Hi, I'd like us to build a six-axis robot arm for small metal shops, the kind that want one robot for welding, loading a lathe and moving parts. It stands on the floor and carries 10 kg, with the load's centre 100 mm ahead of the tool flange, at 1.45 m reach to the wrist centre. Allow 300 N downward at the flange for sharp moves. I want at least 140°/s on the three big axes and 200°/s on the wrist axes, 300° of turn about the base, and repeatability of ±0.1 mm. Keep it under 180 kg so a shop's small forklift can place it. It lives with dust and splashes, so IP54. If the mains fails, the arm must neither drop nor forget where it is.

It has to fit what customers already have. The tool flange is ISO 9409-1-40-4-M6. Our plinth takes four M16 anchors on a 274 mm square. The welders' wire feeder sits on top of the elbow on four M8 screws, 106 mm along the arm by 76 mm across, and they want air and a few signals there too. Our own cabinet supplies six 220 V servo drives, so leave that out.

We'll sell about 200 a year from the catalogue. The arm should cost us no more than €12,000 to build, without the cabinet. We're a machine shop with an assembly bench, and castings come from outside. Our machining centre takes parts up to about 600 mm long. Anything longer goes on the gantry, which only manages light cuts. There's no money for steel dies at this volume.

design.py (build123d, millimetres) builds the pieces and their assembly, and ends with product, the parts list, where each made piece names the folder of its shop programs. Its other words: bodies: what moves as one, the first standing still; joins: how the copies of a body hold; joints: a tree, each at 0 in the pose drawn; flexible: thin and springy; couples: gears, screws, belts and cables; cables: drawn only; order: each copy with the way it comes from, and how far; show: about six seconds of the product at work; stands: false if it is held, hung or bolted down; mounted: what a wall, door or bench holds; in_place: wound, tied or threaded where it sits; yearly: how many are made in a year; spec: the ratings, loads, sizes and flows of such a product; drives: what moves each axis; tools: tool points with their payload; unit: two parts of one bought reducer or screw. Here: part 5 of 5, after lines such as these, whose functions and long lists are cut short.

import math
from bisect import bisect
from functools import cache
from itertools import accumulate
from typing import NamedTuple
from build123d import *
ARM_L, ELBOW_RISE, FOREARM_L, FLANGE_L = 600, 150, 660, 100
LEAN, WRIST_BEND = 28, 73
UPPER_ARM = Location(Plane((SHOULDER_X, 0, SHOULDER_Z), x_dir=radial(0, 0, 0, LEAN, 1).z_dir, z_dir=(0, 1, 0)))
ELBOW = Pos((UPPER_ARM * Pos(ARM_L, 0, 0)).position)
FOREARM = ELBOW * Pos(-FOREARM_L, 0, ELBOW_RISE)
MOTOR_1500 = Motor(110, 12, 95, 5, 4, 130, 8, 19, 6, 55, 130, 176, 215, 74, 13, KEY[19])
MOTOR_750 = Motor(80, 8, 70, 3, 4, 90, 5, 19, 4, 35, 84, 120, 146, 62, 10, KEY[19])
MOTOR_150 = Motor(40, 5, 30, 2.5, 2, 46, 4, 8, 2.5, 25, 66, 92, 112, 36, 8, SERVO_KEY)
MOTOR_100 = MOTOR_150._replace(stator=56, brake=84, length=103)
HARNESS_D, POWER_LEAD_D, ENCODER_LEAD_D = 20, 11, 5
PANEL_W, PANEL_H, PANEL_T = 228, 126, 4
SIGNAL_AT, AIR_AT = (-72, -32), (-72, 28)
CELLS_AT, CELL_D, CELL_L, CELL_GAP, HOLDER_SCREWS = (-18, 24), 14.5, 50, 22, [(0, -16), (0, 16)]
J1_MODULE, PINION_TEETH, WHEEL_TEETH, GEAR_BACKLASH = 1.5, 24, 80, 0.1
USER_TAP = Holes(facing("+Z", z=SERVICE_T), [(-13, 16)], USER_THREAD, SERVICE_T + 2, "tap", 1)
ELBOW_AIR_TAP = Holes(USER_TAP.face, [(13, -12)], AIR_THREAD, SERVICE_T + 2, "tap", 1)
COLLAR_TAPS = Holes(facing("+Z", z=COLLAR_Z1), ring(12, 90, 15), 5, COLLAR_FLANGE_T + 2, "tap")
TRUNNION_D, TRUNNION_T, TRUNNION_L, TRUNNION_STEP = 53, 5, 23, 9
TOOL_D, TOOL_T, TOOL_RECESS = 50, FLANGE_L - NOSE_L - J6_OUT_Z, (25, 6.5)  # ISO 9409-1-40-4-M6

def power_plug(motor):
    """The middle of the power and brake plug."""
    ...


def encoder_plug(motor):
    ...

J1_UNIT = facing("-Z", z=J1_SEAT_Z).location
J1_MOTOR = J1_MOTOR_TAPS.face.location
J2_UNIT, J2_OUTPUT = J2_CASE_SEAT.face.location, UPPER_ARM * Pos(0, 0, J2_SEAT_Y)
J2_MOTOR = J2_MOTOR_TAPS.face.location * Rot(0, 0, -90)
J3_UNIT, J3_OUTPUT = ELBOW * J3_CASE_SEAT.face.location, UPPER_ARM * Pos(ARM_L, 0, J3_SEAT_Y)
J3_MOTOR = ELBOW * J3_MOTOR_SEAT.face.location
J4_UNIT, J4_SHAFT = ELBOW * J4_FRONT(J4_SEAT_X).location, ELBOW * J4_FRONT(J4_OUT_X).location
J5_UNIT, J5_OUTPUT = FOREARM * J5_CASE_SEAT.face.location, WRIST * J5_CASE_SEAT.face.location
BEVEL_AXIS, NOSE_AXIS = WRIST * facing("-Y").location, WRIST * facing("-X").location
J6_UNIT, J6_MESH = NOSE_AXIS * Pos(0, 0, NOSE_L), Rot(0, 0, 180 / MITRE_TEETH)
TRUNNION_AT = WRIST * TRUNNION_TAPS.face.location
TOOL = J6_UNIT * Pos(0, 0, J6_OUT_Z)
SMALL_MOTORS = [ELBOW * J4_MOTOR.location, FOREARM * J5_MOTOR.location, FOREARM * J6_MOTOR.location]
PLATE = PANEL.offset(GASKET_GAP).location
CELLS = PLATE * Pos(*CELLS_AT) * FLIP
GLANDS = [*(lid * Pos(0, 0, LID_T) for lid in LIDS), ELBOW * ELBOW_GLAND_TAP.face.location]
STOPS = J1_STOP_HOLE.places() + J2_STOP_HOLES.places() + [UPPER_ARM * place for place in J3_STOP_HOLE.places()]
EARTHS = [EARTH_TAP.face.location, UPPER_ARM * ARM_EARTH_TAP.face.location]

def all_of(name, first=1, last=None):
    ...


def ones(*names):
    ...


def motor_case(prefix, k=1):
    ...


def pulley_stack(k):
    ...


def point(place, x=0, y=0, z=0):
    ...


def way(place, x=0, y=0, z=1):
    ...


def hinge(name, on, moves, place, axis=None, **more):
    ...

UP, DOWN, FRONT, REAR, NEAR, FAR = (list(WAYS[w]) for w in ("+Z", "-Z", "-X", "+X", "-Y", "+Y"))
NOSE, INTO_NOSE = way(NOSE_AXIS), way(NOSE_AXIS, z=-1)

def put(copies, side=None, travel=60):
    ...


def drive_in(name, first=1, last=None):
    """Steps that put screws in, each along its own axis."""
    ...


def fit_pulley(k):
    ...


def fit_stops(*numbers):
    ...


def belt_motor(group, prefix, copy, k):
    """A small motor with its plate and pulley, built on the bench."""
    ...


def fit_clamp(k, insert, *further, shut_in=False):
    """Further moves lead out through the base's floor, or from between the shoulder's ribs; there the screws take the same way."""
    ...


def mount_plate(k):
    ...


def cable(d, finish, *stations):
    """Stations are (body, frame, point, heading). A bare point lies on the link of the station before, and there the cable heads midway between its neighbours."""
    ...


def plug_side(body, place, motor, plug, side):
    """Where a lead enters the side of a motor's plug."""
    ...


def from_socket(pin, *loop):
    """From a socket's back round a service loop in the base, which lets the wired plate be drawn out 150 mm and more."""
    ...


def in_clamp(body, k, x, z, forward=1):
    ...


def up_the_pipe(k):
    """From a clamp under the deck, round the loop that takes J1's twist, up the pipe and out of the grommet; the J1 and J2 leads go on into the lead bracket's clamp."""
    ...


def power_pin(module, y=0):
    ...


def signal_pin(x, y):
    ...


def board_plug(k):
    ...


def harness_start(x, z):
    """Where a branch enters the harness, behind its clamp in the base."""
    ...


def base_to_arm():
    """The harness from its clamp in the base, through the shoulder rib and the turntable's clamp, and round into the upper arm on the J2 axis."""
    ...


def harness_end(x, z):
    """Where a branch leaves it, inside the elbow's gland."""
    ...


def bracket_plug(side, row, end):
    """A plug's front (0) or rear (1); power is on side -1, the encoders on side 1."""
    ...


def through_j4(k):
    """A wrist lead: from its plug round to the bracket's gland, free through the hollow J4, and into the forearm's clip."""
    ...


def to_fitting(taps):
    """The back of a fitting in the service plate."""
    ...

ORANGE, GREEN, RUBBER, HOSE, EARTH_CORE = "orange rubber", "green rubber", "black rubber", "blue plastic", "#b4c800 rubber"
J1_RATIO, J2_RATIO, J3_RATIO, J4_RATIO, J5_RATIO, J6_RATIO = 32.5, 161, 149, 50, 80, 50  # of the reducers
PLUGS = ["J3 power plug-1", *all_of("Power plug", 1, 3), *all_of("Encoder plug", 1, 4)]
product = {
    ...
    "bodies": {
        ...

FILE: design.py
        "wrist": ones("Wrist body", "J5 reducer output", "J5 output ring", "Trunnion", "Trunnion ring", "J5 bearing inner", "Outer circlip", "Inner circlip", "J6 reducer case", "J6 case ring", "Wrist grease plug")
        + all_of("Bevel bearing outer", 1, 2) + all_of("Wrist dowel", 1, 2) + all_of("J5 output screw") + all_of("Trunnion screw") + all_of("Nose screw"),
        "bevel shaft": ones("Bevel shaft", "Bearing spacer", "Mitre gear", "Gear washer") + ["Shaft end screw-3", *pulley_stack(1)] + all_of("Bevel bearing inner", 1, 2) + all_of("Key", 1, 2),
        "J6 input": ["J6 wave generator-1", "Mitre gear-2", "Gear washer-2", "Shaft end screw-4"],
        "flange": ["Tool flange-1", "J6 reducer output-1", "Flange dowel-1", *all_of("Flange screw")],
    },
    # The cast covers, the can, the lids and the hatch lie metal to metal on liquid gasket, which holds nothing
    "joins": [
        *[[*ones(a, b), "press"] for a, b in (("J1 bearing inner", "J1 centre gear"), ("J1 lip seal", "Turntable"), ("Cable grommet", "Turntable"), ("Lead grommet", "Turntable"), ("J4 bearing inner", "Collar"))],
        *[[f"Diamond pin-{k}", host, "press"] for k, host in enumerate(ones("Base", "Upper arm", "Upper arm"), 1)],
        ["Dowel-1", "Collar-1", "press"],
        *[[dowel, "Wrist body-1", "press"] for dowel in all_of("Wrist dowel", 1, 2)],
        ["Flange dowel-1", "Tool flange-1", "press"],
        *[[f"Stop pin-{k}", host, "press"] for k, host in enumerate(ones("Base", "Turntable", "Turntable", "Upper arm"), 1)],
        *[[f"Stop buffer-{k}", f"Stop pin-{k}", "press"] for k in range(1, len(STOPS) + 1)],
        *[[plug, "Plug bracket-1", "snap"] for plug in PLUGS],
        *[[standoff, "Connector plate-1", "press"] for standoff in all_of("Standoff", 1, 4)],
        *[[cell, "Cell holder-1", "snap"] for cell in all_of("Backup cell", 1, 2)],
    ],
    "joints": [
        hinge("J1", "base", "turntable", J1_UNIT, UP, range=[-170, 170]),
        hinge("J2", "turntable", "upper arm", J2_UNIT, range=[-115 - LEAN, 95 - LEAN]),
        hinge("J3", "upper arm", "elbow", J3_UNIT, range=[-80 + LEAN, 150 + LEAN]),
        hinge("J4", "elbow", "forearm", J4_UNIT, range=[-190, 190]),
        hinge("J5", "forearm", "wrist", J5_UNIT, range=[WRIST_BEND - 125, WRIST_BEND + 125]),
        hinge("J6", "wrist", "flange", J6_UNIT, range=[-360, 360]),
        hinge("J1 centre gear", "turntable", "J1 centre gear", J1_UNIT, UP),
        hinge("J1 rotor", "turntable", "J1 rotor", J1_MOTOR),
        hinge("J2 rotor", "turntable", "J2 rotor", J2_MOTOR, FAR),
        hinge("J3 rotor", "elbow", "J3 rotor", J3_MOTOR, FAR),
        hinge("J4 input", "elbow", "J4 input", J4_UNIT),
        hinge("J4 rotor", "elbow", "J4 rotor", SMALL_MOTORS[0], FRONT),
        hinge("J5 input", "forearm", "J5 input", J5_UNIT),
        hinge("J5 rotor", "forearm", "J5 rotor", SMALL_MOTORS[1], FAR),
        hinge("J6 input", "wrist", "J6 input", J6_UNIT * Pos(0, 0, -20)),
        hinge("bevel shaft", "wrist", "bevel shaft", TRUNNION_AT * Pos(0, 0, TRUNNION_STEP)),
        hinge("J6 rotor", "forearm", "J6 rotor", SMALL_MOTORS[2], NEAR),
    ],
    "couples": [
        {"follows": "J1 centre gear", "drive": "J1", "ratio": -J1_RATIO, "between": ones("J1 reducer input", "J1 reducer output"), "unit": True},
        {"follows": "J1 rotor", "drive": "J1 centre gear", "ratio": -WHEEL_TEETH / PINION_TEETH, "between": ones("J1 pinion", "J1 centre gear")},
        {"follows": "J2 rotor", "drive": "J2", "ratio": J2_RATIO, "between": ones("J2 input gear", "J2 reducer output"), "unit": True},
        {"follows": "J3 rotor", "drive": "J3", "ratio": -J3_RATIO, "between": ones("J3 input gear", "J3 reducer output"), "unit": True},
        {"follows": "J4 input", "drive": "J4", "ratio": -J4_RATIO, "between": ones("J4 wave generator", "J4 reducer output"), "unit": True},
        {"follows": "J4 rotor", "drive": "J4 input", "between": ones("Motor pulley", "J4 pulley"), "belt": "J4 belt-1"},
        {"follows": "J5 input", "drive": "J5", "ratio": -J5_RATIO, "between": ones("J5 wave generator", "J5 reducer output"), "unit": True},
        {"follows": "J5 rotor", "drive": "J5 input", "between": ["Motor pulley-2", "J5 pulley-1"], "belt": "J5 belt-1"},
        {"follows": "J6 input", "drive": "J6", "ratio": -J6_RATIO, "between": ones("J6 wave generator", "J6 reducer output"), "unit": True},
        {"follows": "bevel shaft", "drive": "J6 input", "ratio": -1, "between": ["Mitre gear-1", "Mitre gear-2"]},
        {"follows": "J6 rotor", "drive": "bevel shaft", "between": ["Motor pulley-3", "Small pulley-1"], "belt": "J6 belt-1"},  # it also turns with J5, one to one
    ],
    # Rated: the lower of the reducer's rating (J2, J3, J6) and the motor's torque through all stages at 80 %. Peak: the drive's limit, within what the reducer bears in starting and stopping.
    # At full reach, weight and 10 kg with its centre 100 mm before the flange ask 417, 144, 21 and 21 N m of J2 to J5; a ramp to full speed brings J1 to 580 in 0.3 s, and J2 and J3 to 1040 and 310 in 0.2 s.
    # J1's peak is capped at that 580, for the fatigue of the shoulder rib's foot.
    "drives": [
        {"joint": "J1", "by": ["Large stator-1", "Large rotor-1"], "rated": 410, "peak": 580, "speed": 159, "brake": True},
        {"joint": "J2", "by": ["Large stator-2", "Large rotor-2"], "rated": 600, "peak": 1150, "speed": 159, "brake": True},
        {"joint": "J3", "by": ones("J3 stator", "J3 rotor"), "rated": 245, "peak": 610, "speed": 169, "brake": True},
        {"joint": "J4", "by": ones("J4 stator", "J4 rotor"), "rated": 30, "peak": 73, "speed": 280, "brake": True},
        {"joint": "J5", "by": ["Wrist stator-1", "Wrist rotor-1"], "rated": 22, "peak": 56, "speed": 240, "brake": True},
        {"joint": "J6", "by": ["Wrist stator-2", "Wrist rotor-2"], "rated": 7, "peak": 23, "speed": 520, "brake": True, "with": "J5"},
    ],
    "tools": [{"on": "Tool flange-1", "at": point(TOOL, z=TOOL_T), "payload_kg": 10}],
    # Rails, all from the cabinet, which holds their fuses, and whose two-channel stop circuit cuts the drives and the brake supply:
    #   motors: six servo drives, 220 V three-phase. J1 and J2: 8 A, 24 A peak (but J1's drive is set to 11 A at most, for its cap of 580 N m), on the power socket's 40 A modules, in own screened 4 x 1.5 mm2 leads.
    #     J3: 4.5 A, 13.5 A peak; J4 to J6: 1.2 A, 3.6 A peak; on its 16 A modules, in the arm harness to a plug each on the bracket, and on in own leads.
    #   brakes: 24 V, 3 A in all, one output of each drive, on the power socket's 12-pole module, two cores in each motor's lead.
    #   encoders: 5 V, 0.9 A in all, and a serial pair to each drive, on 14 poles of the signal socket; J1 and J2 in own leads, J3 to J6 in the arm harness to a plug each.
    #   encoder backup: 3.6 V, 0.4 mA, from the two cells through the battery board, which limits it to 70 mA; it joins the encoder leads behind the signal socket.
    #   user: 24 V, 2 A and signals on 16 poles of the 18-pole module, and 6 bar air from its coupling, through the arm harness to the service plate.
    #   earth: from the power socket to its own screw in the base, by a core of the harness to a screw in the upper arm, and by a core in each motor's lead to the link that carries the motor.
    # The harness is a sleeve round its ten branches and an earth core (half full), made and tested with its plugs; it is laid in from the base, and every grommet, insert, bush and gland closes round it.
    # Every lead to the connector plate has a service loop: the wired plate comes out 160 mm, for wiring and to change the cells, and the earth lead would allow 300.
    # Twist between clamps, laid at mid-range. The harness, for 360 degrees a metre: J1 170 in 0.5 m, J2 105 and J3 115 in 0.7 m each. Single leads, for 450 a metre: J1 170 in 0.46 m or more, J4 190 in 0.48 m.
    "cables": [
        cable(HARNESS_D, RUBBER, *base_to_arm(),
              ("upper arm", UPPER_ARM, (62, -2, 156), (1, 0, 0)), ("upper arm", UPPER_ARM, (215, -13, 178), (1, 0, 0.2)), *in_clamp("upper arm", 1, 0, 0, -1),
              ("upper arm", UPPER_ARM, (385, -12, 176), (1, 0, -0.3)), ("upper arm", UPPER_ARM, (ARM_L - 60, 0, 158), (1, 0, 0)), ("upper arm", GLANDS[1], (0, 0, -2), UP), ("upper arm", GLANDS[1], (0, 0, 16), UP),
              ("elbow", ELBOW, (-5, 302, 64), UP), ("elbow", ELBOW, (-10, 245, 129), (0, -1, 0.2)), ("elbow", GLANDS[2], (0, 0, 26), DOWN), harness_end(0, 0)),
        cable(POWER_LEAD_D, RUBBER, *from_socket(power_pin(4), (97, 74, 46), (68, 34, 30), (122, -51, 23), (123, -82, 39), (101, -101, 58)), *up_the_pipe(1),
              (20, -3, 335), (37, 7, 351), (56, 29, 356), plug_side("turntable", J1_MOTOR, MOTOR_1500, power_plug, -1)),
        cable(ENCODER_LEAD_D, RUBBER, *from_socket(signal_pin(0, -5), (204, -60, 38), (158, 32, 31), (122, 32, 18), (99, -21, 11), (90, -77, 40)), *up_the_pipe(2),
              (13, -5, 361), (50, 20, 440), plug_side("turntable", J1_MOTOR, MOTOR_1500, encoder_plug, -1)),
        cable(POWER_LEAD_D, RUBBER, *from_socket(power_pin(5), (82, 83, 27), (54, 38, 14), (104, -51, 31), (106, -77, 49), (89, -93, 67)), *up_the_pipe(3),
              (15, -19, 339), (-9, -23, 351), (-37, -24, 344), (-78, -27, 303), (-98, -40, 295), (-111, -59, 296), (-133, -98, 322), plug_side("turntable", J2_MOTOR, MOTOR_1500, power_plug, 1)),
        cable(ENCODER_LEAD_D, RUBBER, *from_socket(signal_pin(0, 5), (194, -56, 45), (154, 25, 31), (117, 42, 30), (87, 24, 35), (82, -70, 59)), *up_the_pipe(4),
              (-1, -23, 339), (-49, -31, 327), (-89, -40, 303), (-103, -67, 295), (-119, -194, 323), plug_side("turntable", J2_MOTOR, MOTOR_1500, encoder_plug, 1)),
        # the harness's branches in the base: motors and brakes, user, encoders, air
        cable(11, ORANGE, *from_socket(power_pin(2), (181, 9, 49), (116, -62, 62), (81, -60, 66), (59, -31, 65), (82, 72, 64)), harness_start(-4, 0)),
        cable(5, RUBBER, *from_socket(power_pin(0), (176, -24, 49), (100, -83, 67), (52, -61, 74), (53, 5, 73), (71, 82, 78)), harness_start(3, -6)),
        cable(6, GREEN, *from_socket(signal_pin(5, 0), (176, -20, 66), (150, -7, 57), (129, -10, 47), (59, -56, 30), (26, -34, 26), (71, 86, 55)), harness_start(3, 6)),
        cable(6, HOSE, *from_socket((*AIR_AT, PANEL_T - 10), (199, -54, 103), (189, 17, 79), (167, 25, 43), (109, -32, 42), (75, -20, 66), (75, 90, 78)), harness_start(6.5, 0)),
        # and in the elbow
        *[cable(4 if row else 6, ORANGE, harness_end(0, 4 * row - 6), ("elbow", ELBOW, (-12 + 2 * row, 0, z), NEAR), bracket_plug(-1, row, 0)) for row, z in enumerate((135, 162, 167, 172))],
        *[cable(3.5, GREEN, harness_end(5, 4 * row - 6), bracket_plug(1, row, 0)) for row in range(4)],
        cable(5, RUBBER, harness_end(-5.5, 3), ("elbow", ELBOW, (-20, -15, 165), (-0.2, -1, -0.1)), to_fitting(USER_TAP)),
        cable(6, HOSE, harness_end(-5.5, -3), ("elbow", ELBOW, (-21, 5, 133), (-0.1, -1, -0.4)), to_fitting(ELBOW_AIR_TAP)),
        # from the plugs to the motors of J3 to J6
        cable(6, ORANGE, bracket_plug(-1, 0, 1), ("elbow", ELBOW, (72, -34, 114), DOWN), ("elbow", ELBOW, (50, -33, 91), (-1, 0, -0.3)), ("elbow", ELBOW, (31, -23, 53), (0.3, 0.2, -1)),
              plug_side("elbow", J3_MOTOR, MOTOR_750, power_plug, 1)),
        cable(4, GREEN, bracket_plug(1, 0, 1), ("elbow", ELBOW, (70, 0, 131), NEAR), ("elbow", ELBOW, (50, -26, 110), (-1, 0, -0.7)), ("elbow", ELBOW, (23, -27, 66), DOWN), ("elbow", ELBOW, (27, -52, 43), NEAR),
              ("elbow", ELBOW, (30, -88, 41), (0.2, -1, -0.1)), plug_side("elbow", J3_MOTOR, MOTOR_750, encoder_plug, 1)),
        cable(4, ORANGE, bracket_plug(-1, 1, 1), ("elbow", ELBOW, (68, -44, 133), (0, -0.5, -1)), ("elbow", ELBOW, (42, -44, 117), (-1, 0.3, 0)), plug_side("elbow", SMALL_MOTORS[0], MOTOR_150, power_plug, 1)),
        cable(3.5, GREEN, bracket_plug(1, 1, 1), ("elbow", ELBOW, (74, 32, 132), (0.3, -0.3, -1)), plug_side("elbow", SMALL_MOTORS[0], MOTOR_150, encoder_plug, -1)),
        cable(4, ORANGE, *through_j4(0), ("forearm", FOREARM, (185, -2, 22), (0, 1, 0.5)), plug_side("forearm", SMALL_MOTORS[1], MOTOR_100, power_plug, 1)),
        cable(3.5, GREEN, *through_j4(1), plug_side("forearm", SMALL_MOTORS[1], MOTOR_100, encoder_plug, 1)),
        cable(4, ORANGE, *through_j4(2), ("forearm", FOREARM, (188, -21, 40), (-0.5, 1, 0)), ("forearm", FOREARM, (208, 5, 33), REAR), ("forearm", FOREARM, (268, 2, 26), REAR), plug_side("forearm", SMALL_MOTORS[2], MOTOR_100, power_plug, -1)),
        cable(3.5, GREEN, *through_j4(3), ("forearm", FOREARM, (192, -10, 27), FAR), ("forearm", FOREARM, (212, 11, 27), REAR), ("forearm", FOREARM, (275, 14, 26), REAR), ("forearm", FOREARM, (290, 25, 11), (0, 1, -1.2)),
              ("forearm", SMALL_MOTORS[2], (encoder_plug(MOTOR_100).X, 0, MOTOR_100.brake + 1), UP)),

        *[cable(2, "red rubber", ("base", CELLS, (side * CELL_GAP / 2, side * (CELL_L / 2 - 3), 2 + CELL_D), UP), ("base", CELLS, (30 + side * 6, side * 15, 26 + 2 * side), REAR), board_plug(k)) for k, side in enumerate((-1, 1))],
        cable(2.5, "red rubber", ("base", PLATE, signal_pin(-4, 0), DOWN), ("base", PLATE, (-48, 2, -46), (1, 0.5, 0)), ("base", PLATE, (52, 22, -46), REAR), board_plug(2)),
        cable(3, EARTH_CORE, *from_socket(power_pin(-0.6), (158, -59, 61), (128, -75, 73), (91, -60, 82), (80, 16, 73), (141, 38, 49)), ("base", EARTHS[0], (6.3, 0, 1), (-0.3, 0, -1))),  # the last to come taut
        cable(3, EARTH_CORE, *from_socket(power_pin(-0.6, 10), (171, -34, 60), (105, -86, 71), (47, -70, 71), (44, -12, 68), (86, 75, 72)), *base_to_arm(), ("upper arm", EARTHS[1], (6.3, 0, 1), DOWN)),  # inside the harness
    ],
    "order": [
        *[{"group": f"stop {k}", "steps": [put(f"Stop pin-{k}"), put(f"Stop buffer-{k}", way(place), 40)]} for k, place in enumerate(STOPS, 1)],
        put("Base-1"), *fit_stops(1), put(all_of("Deck plug"), UP, 110), *drive_in("Outlet plug"), put("Outlet ring-1", UP, 100), put("Earth terminal-1", DOWN, 10), *drive_in("Earth screw", 1, 1),
        {"group": "J1 reducer", "steps": [put(ones("J1 reducer case", "J1 reducer output", "J1 reducer input")), put("J1 case ring-1", UP, 30), put("J1 centre gear-1", UP, 20), *drive_in("Centre gear screw"),
                                          put(ones("J1 bearing inner", "J1 bearing outer"), UP, 15)]},
        {"group": "turntable", "steps": [put("Turntable-1"), put("Lead grommet-1", REAR, 20), put("J1 lip seal-1", DOWN, 70), put("@J1 reducer", DOWN), *drive_in("J1 case screw"),
                                         put(ones("Pipe ring", "Deck ring"), DOWN, 10), put("Cable pipe-1", DOWN, 135), *drive_in("Pipe screw")]},
        put("Diamond pin-1", UP, 110), put("@turntable", UP, 110), *drive_in("J1 output screw"), *drive_in("Grease plug", 1, 4), *drive_in("Transport screw"),
        {"group": "J1 motor", "steps": [put(motor_case("Large") + ["Large rotor-1"]), put("Large motor ring-1", DOWN), put("J1 pinion-1", DOWN), put("End washer-1", DOWN, 10), *drive_in("Pinion screw")]},
        put("@J1 motor", UP, 100), *drive_in("Large motor screw", 1, 4),
        {"group": "J2 reducer", "steps": [put(ones("J2 reducer case", "J2 reducer output", "J2 input gear")), put("J2 case ring-1", NEAR, 50), put("J2 output ring-1", FAR, 10)]},
        put("@J2 reducer", FAR, 90), *drive_in("J2 case screw"),
        {"group": "J2 motor", "steps": [put(motor_case("Large", 2) + ["Large rotor-2"]), put("Large motor ring-2", FAR)]},
        put("@J2 motor", NEAR, 110), *drive_in("Large motor screw", 5), *drive_in("Input gear screw", 1, 1), *fit_stops(2, 3),
        {"group": "upper arm", "steps": [put("Upper arm-1"), put(all_of("Diamond pin", 2, 3), NEAR, 25), put("Stop block-1", NEAR, 20), *drive_in("Block screw"), *fit_stops(4), *drive_in("Grease plug", 7), *drive_in("Arm plug"),
                                         put("Earth terminal-2", FAR, 135), *drive_in("Earth screw", 2)]},
        put("@upper arm", FAR, 80), *drive_in("Root screw"),
        {"group": "J3 reducer", "steps": [put(ones("J3 reducer case", "J3 reducer output", "J3 input gear")), put("J3 case ring-1", NEAR, 40), put("J3 output ring-1", FAR, 10)]},
        {"group": "J3 motor", "steps": [put(motor_case("J3") + ["J3 rotor-1"])]},
        {"group": "J4 reducer", "steps": [put(ones("J4 reducer case", "J4 reducer output", "J4 wave generator")), put("J4 pulley-1", REAR, 25), *drive_in("Pulley set screw"), put("Cable sleeve-1", FRONT, 75)]},
        belt_motor("J4 motor", "J4", 1, 1),
        {"group": "collar", "steps": [put("Collar-1"), put(ones("J4 bearing inner", "J4 bearing outer"), REAR, 75), put("Dowel-1", FRONT, 20)]},
        {"group": "plug bracket", "steps": [put("Plug bracket-1"), put(PLUGS, FRONT, 20), put("Lead gland-1", REAR, 15), put("Lead gland nut-1", FRONT, 15)]},
        {"group": "service plate", "steps": [put("Service plate-1"), put("User socket-1", NEAR, 20), put("Air coupling-2", NEAR, 20)]},
        {"group": "elbow", "steps": [
            put("Elbow housing-1"), put("@J3 reducer", FAR, 70), *drive_in("J3 case screw"), put("J3 motor ring-1", NEAR, 85), put("@J3 motor", NEAR, 130), *drive_in("J3 motor screw"), *drive_in("Input gear screw", 2),
            put("@J4 reducer", FRONT, 100), put("J4 bearing housing-1", FRONT, 50), *drive_in("J4 case screw"), put("@collar", FRONT, 90), *drive_in("Collar screw"),
            put("@J4 motor", REAR, 130), {"put": ["J4 belt-1"], "in_place": "wound"}, *mount_plate(1), put(all_of("Bracket post", 1, 2), REAR, 110), put("@plug bracket", REAR, 45), *drive_in("Junction screw"),
            put("@service plate", NEAR, 20), *drive_in("Service screw"), put("Cable gland-1", FAR, 20), *drive_in("Grease plug", 5, 6), *drive_in("Leak plug"), *drive_in("Blanking screw")]},
        put("@elbow", NEAR, 130), *drive_in("Arm screw"),
        {"group": "bevel shaft", "steps": [put("Bevel shaft-1"), put(["Bevel bearing inner-2", "Bevel bearing outer-2"], FAR, 40), put("Bearing spacer-1", FAR, 35), put(ones("Bevel bearing inner", "Bevel bearing outer"), FAR, 30)]},
        {"group": "trunnion", "steps": [put("Trunnion-1"), put("@bevel shaft", NEAR, 45), put("Inner circlip-1", NEAR, 25), put("Trunnion ring-1", FAR, 25), put("Key-1", way(BEVEL_AXIS, 1, 0, 0), 20),
                                        put("Mitre gear-1", FAR, 20), put("Gear washer-1", FAR, 10), *drive_in("Shaft end screw", 3, 3)]},
        {"group": "J6 reducer", "steps": [put(ones("J6 reducer case", "J6 reducer output", "J6 wave generator")), put("J6 case ring-1", INTO_NOSE, 70),
                                          put("Mitre gear-2", INTO_NOSE, 20), put("Gear washer-2", INTO_NOSE, 10), *drive_in("Shaft end screw", 4, 4)]},
        {"group": "J5 reducer", "steps": [put(ones("J5 reducer case", "J5 reducer output", "J5 wave generator")), put("J5 output ring-1", NEAR, 10)]},
        {"group": "wrist body", "steps": [put("Wrist body-1"), put(all_of("Wrist dowel", 1, 2), FAR, 15)]},
        belt_motor("J5 motor", "Wrist", 1, 2), belt_motor("J6 motor", "Wrist", 2, 3),
        {"group": "forearm", "steps": [
            put("Forearm-1"), put("@wrist body", FRONT, 120), put("@J5 reducer", FAR, 55), *drive_in("J5 case screw"), *drive_in("J5 output screw"),
            put("@trunnion", NEAR), *drive_in("Trunnion screw"), put("J5 bearing cartridge-1", NEAR, 35), *drive_in("Cartridge screw"), put(ones("J5 bearing inner", "J5 bearing outer"), NEAR, 35), put("Outer circlip-1", NEAR, 25),
            put("@J6 reducer", NOSE, 80), *drive_in("Nose screw"), put("Tool flange-1", NOSE, 15), put("Flange dowel-1", NOSE, 30), *drive_in("Flange screw"), *drive_in("Wrist grease plug"),
            put("Key-2", way(BEVEL_AXIS, 1, 0, 0), 10), *fit_pulley(1), *fit_pulley(2), {"put": ["Lead clip-1"], "path": [[0, 20, 0], [0, 0, -20], [0, 100, 0]]}, *drive_in("Clip screw"),
            put("@J5 motor", FAR, 120), {"put": ["J5 belt-1"], "in_place": "wound"}, *mount_plate(2), put("@J6 motor", NEAR, 120), {"put": ["J6 belt-1"], "in_place": "wound"}, *mount_plate(3)]},
        put("@forearm", FRONT, 30),
        *[{"put": [screw], "path": [[-30, 0, 0], [40 * v for v in way(J4_SHAFT, x, y, 0)]]} for screw, (x, y) in zip(all_of("Neck screw"), COLLAR_TAPS.spots)],
        put("Near cover-1", NEAR, 30), *drive_in("Cover screw", 1, 5), *drive_in("Black cover screw"), *drive_in("Tie screw"), put("Far cover-1", FAR, 30), *drive_in("Cover screw", 6),
        put("Motor can-1", NEAR, 110), *drive_in("Can screw"), put("Elbow cap-1", REAR, 45), *drive_in("Cap screw"),
        {"group": "hatch", "steps": [put("Arm hatch-1"), *fit_clamp(2, "Harness insert-2")]},
        *[{"group": f"lid {k}", "steps": [put(lid), put(f"Cable bush-{k}", FAR, 20), put(f"Bush nut-{k}", NEAR, 15)]} for k, lid in enumerate(ones("Root lid", "Arm lid"), 1)],
        put("@hatch", FAR, 35), put("@lid 1", FAR, 20), put("@lid 2", FAR, 20), *drive_in("Lid screw"),
        {"put": ["Cable grommet-1"], "path": [[0, 0, 9.5], [0, -15, 0], [0, 0, 60]]}, {"put": ["Lead bracket-1"], "path": [[0, 0, 3.8], [0, -15, 0], [0, 0, 90]]},
        {"put": all_of("Keeper screw"), "path": [[0, 0, 130], [0, -250, 0]]}, *fit_clamp(5, "Lead insert-2", [0, 0, 60], [0, -250, 0], shut_in=True), *fit_clamp(1, "Harness insert-1"),
        *fit_clamp(3, "Harness insert-3", [0, -30, 0], [0, 0, -70]), *fit_clamp(4, "Lead insert-1", [0, 30, 0], [0, 0, -70]),
        put("Turntable cover-1", UP), *drive_in("Hood screw"),
        {"group": "connector plate", "steps": [
            put("Connector plate-1"), put(all_of("Standoff", 1, 4), REAR, 20), put("Socket gasket-1", REAR, 10), put("Power socket-1", REAR, 45), *drive_in("Socket screw"), put("Signal socket-1", REAR, 20), put("Air coupling-1", REAR, 20),
            put("Battery board-1", FRONT, 30), put("Cell holder-1", FRONT, 40), *drive_in("Board screw"), put(all_of("Backup cell", 1, 2), FRONT, 40)]},
        put("Panel gasket-1", REAR, 10), put("@connector plate", REAR, 45), *drive_in("Panel screw"), put("Floor gasket-1", DOWN, 15), put("Floor plate-1", DOWN, 15), *drive_in("Floor screw"),
    ],
    "show": [
        {"move": {"J1": 35, "J2": -62, "J3": 38, "J5": 9}, "seconds": 1.2},
        {"move": {"J2": -80, "J3": 44, "J5": 21, "J6": 90}, "seconds": 0.6},
        {"move": {"J2": -35, "J3": 45, "J5": -25}, "seconds": 0.7},
        {"move": {"J1": -135, "J4": 180, "J5": 165, "J6": -180}, "seconds": 1.6},
        {"move": {"J2": -75, "J3": 50, "J5": 140}, "seconds": 0.7},
        {"move": {"J1": 0, "J2": 0, "J3": 0, "J4": 0, "J5": 0, "J6": 0}, "seconds": 1.5},
    ],
    "stands": False,
    "mounted": ["Base-1"],
    "spec": {"grams": 163000, "volts": 220, "ip": 54, "mates": [["Tool flange-1", "PCD 40"]],
             "loads": [{"on": "Tool flange-1", "newtons": 300, "way": DOWN}]},  # 10 kg at 3 g
}
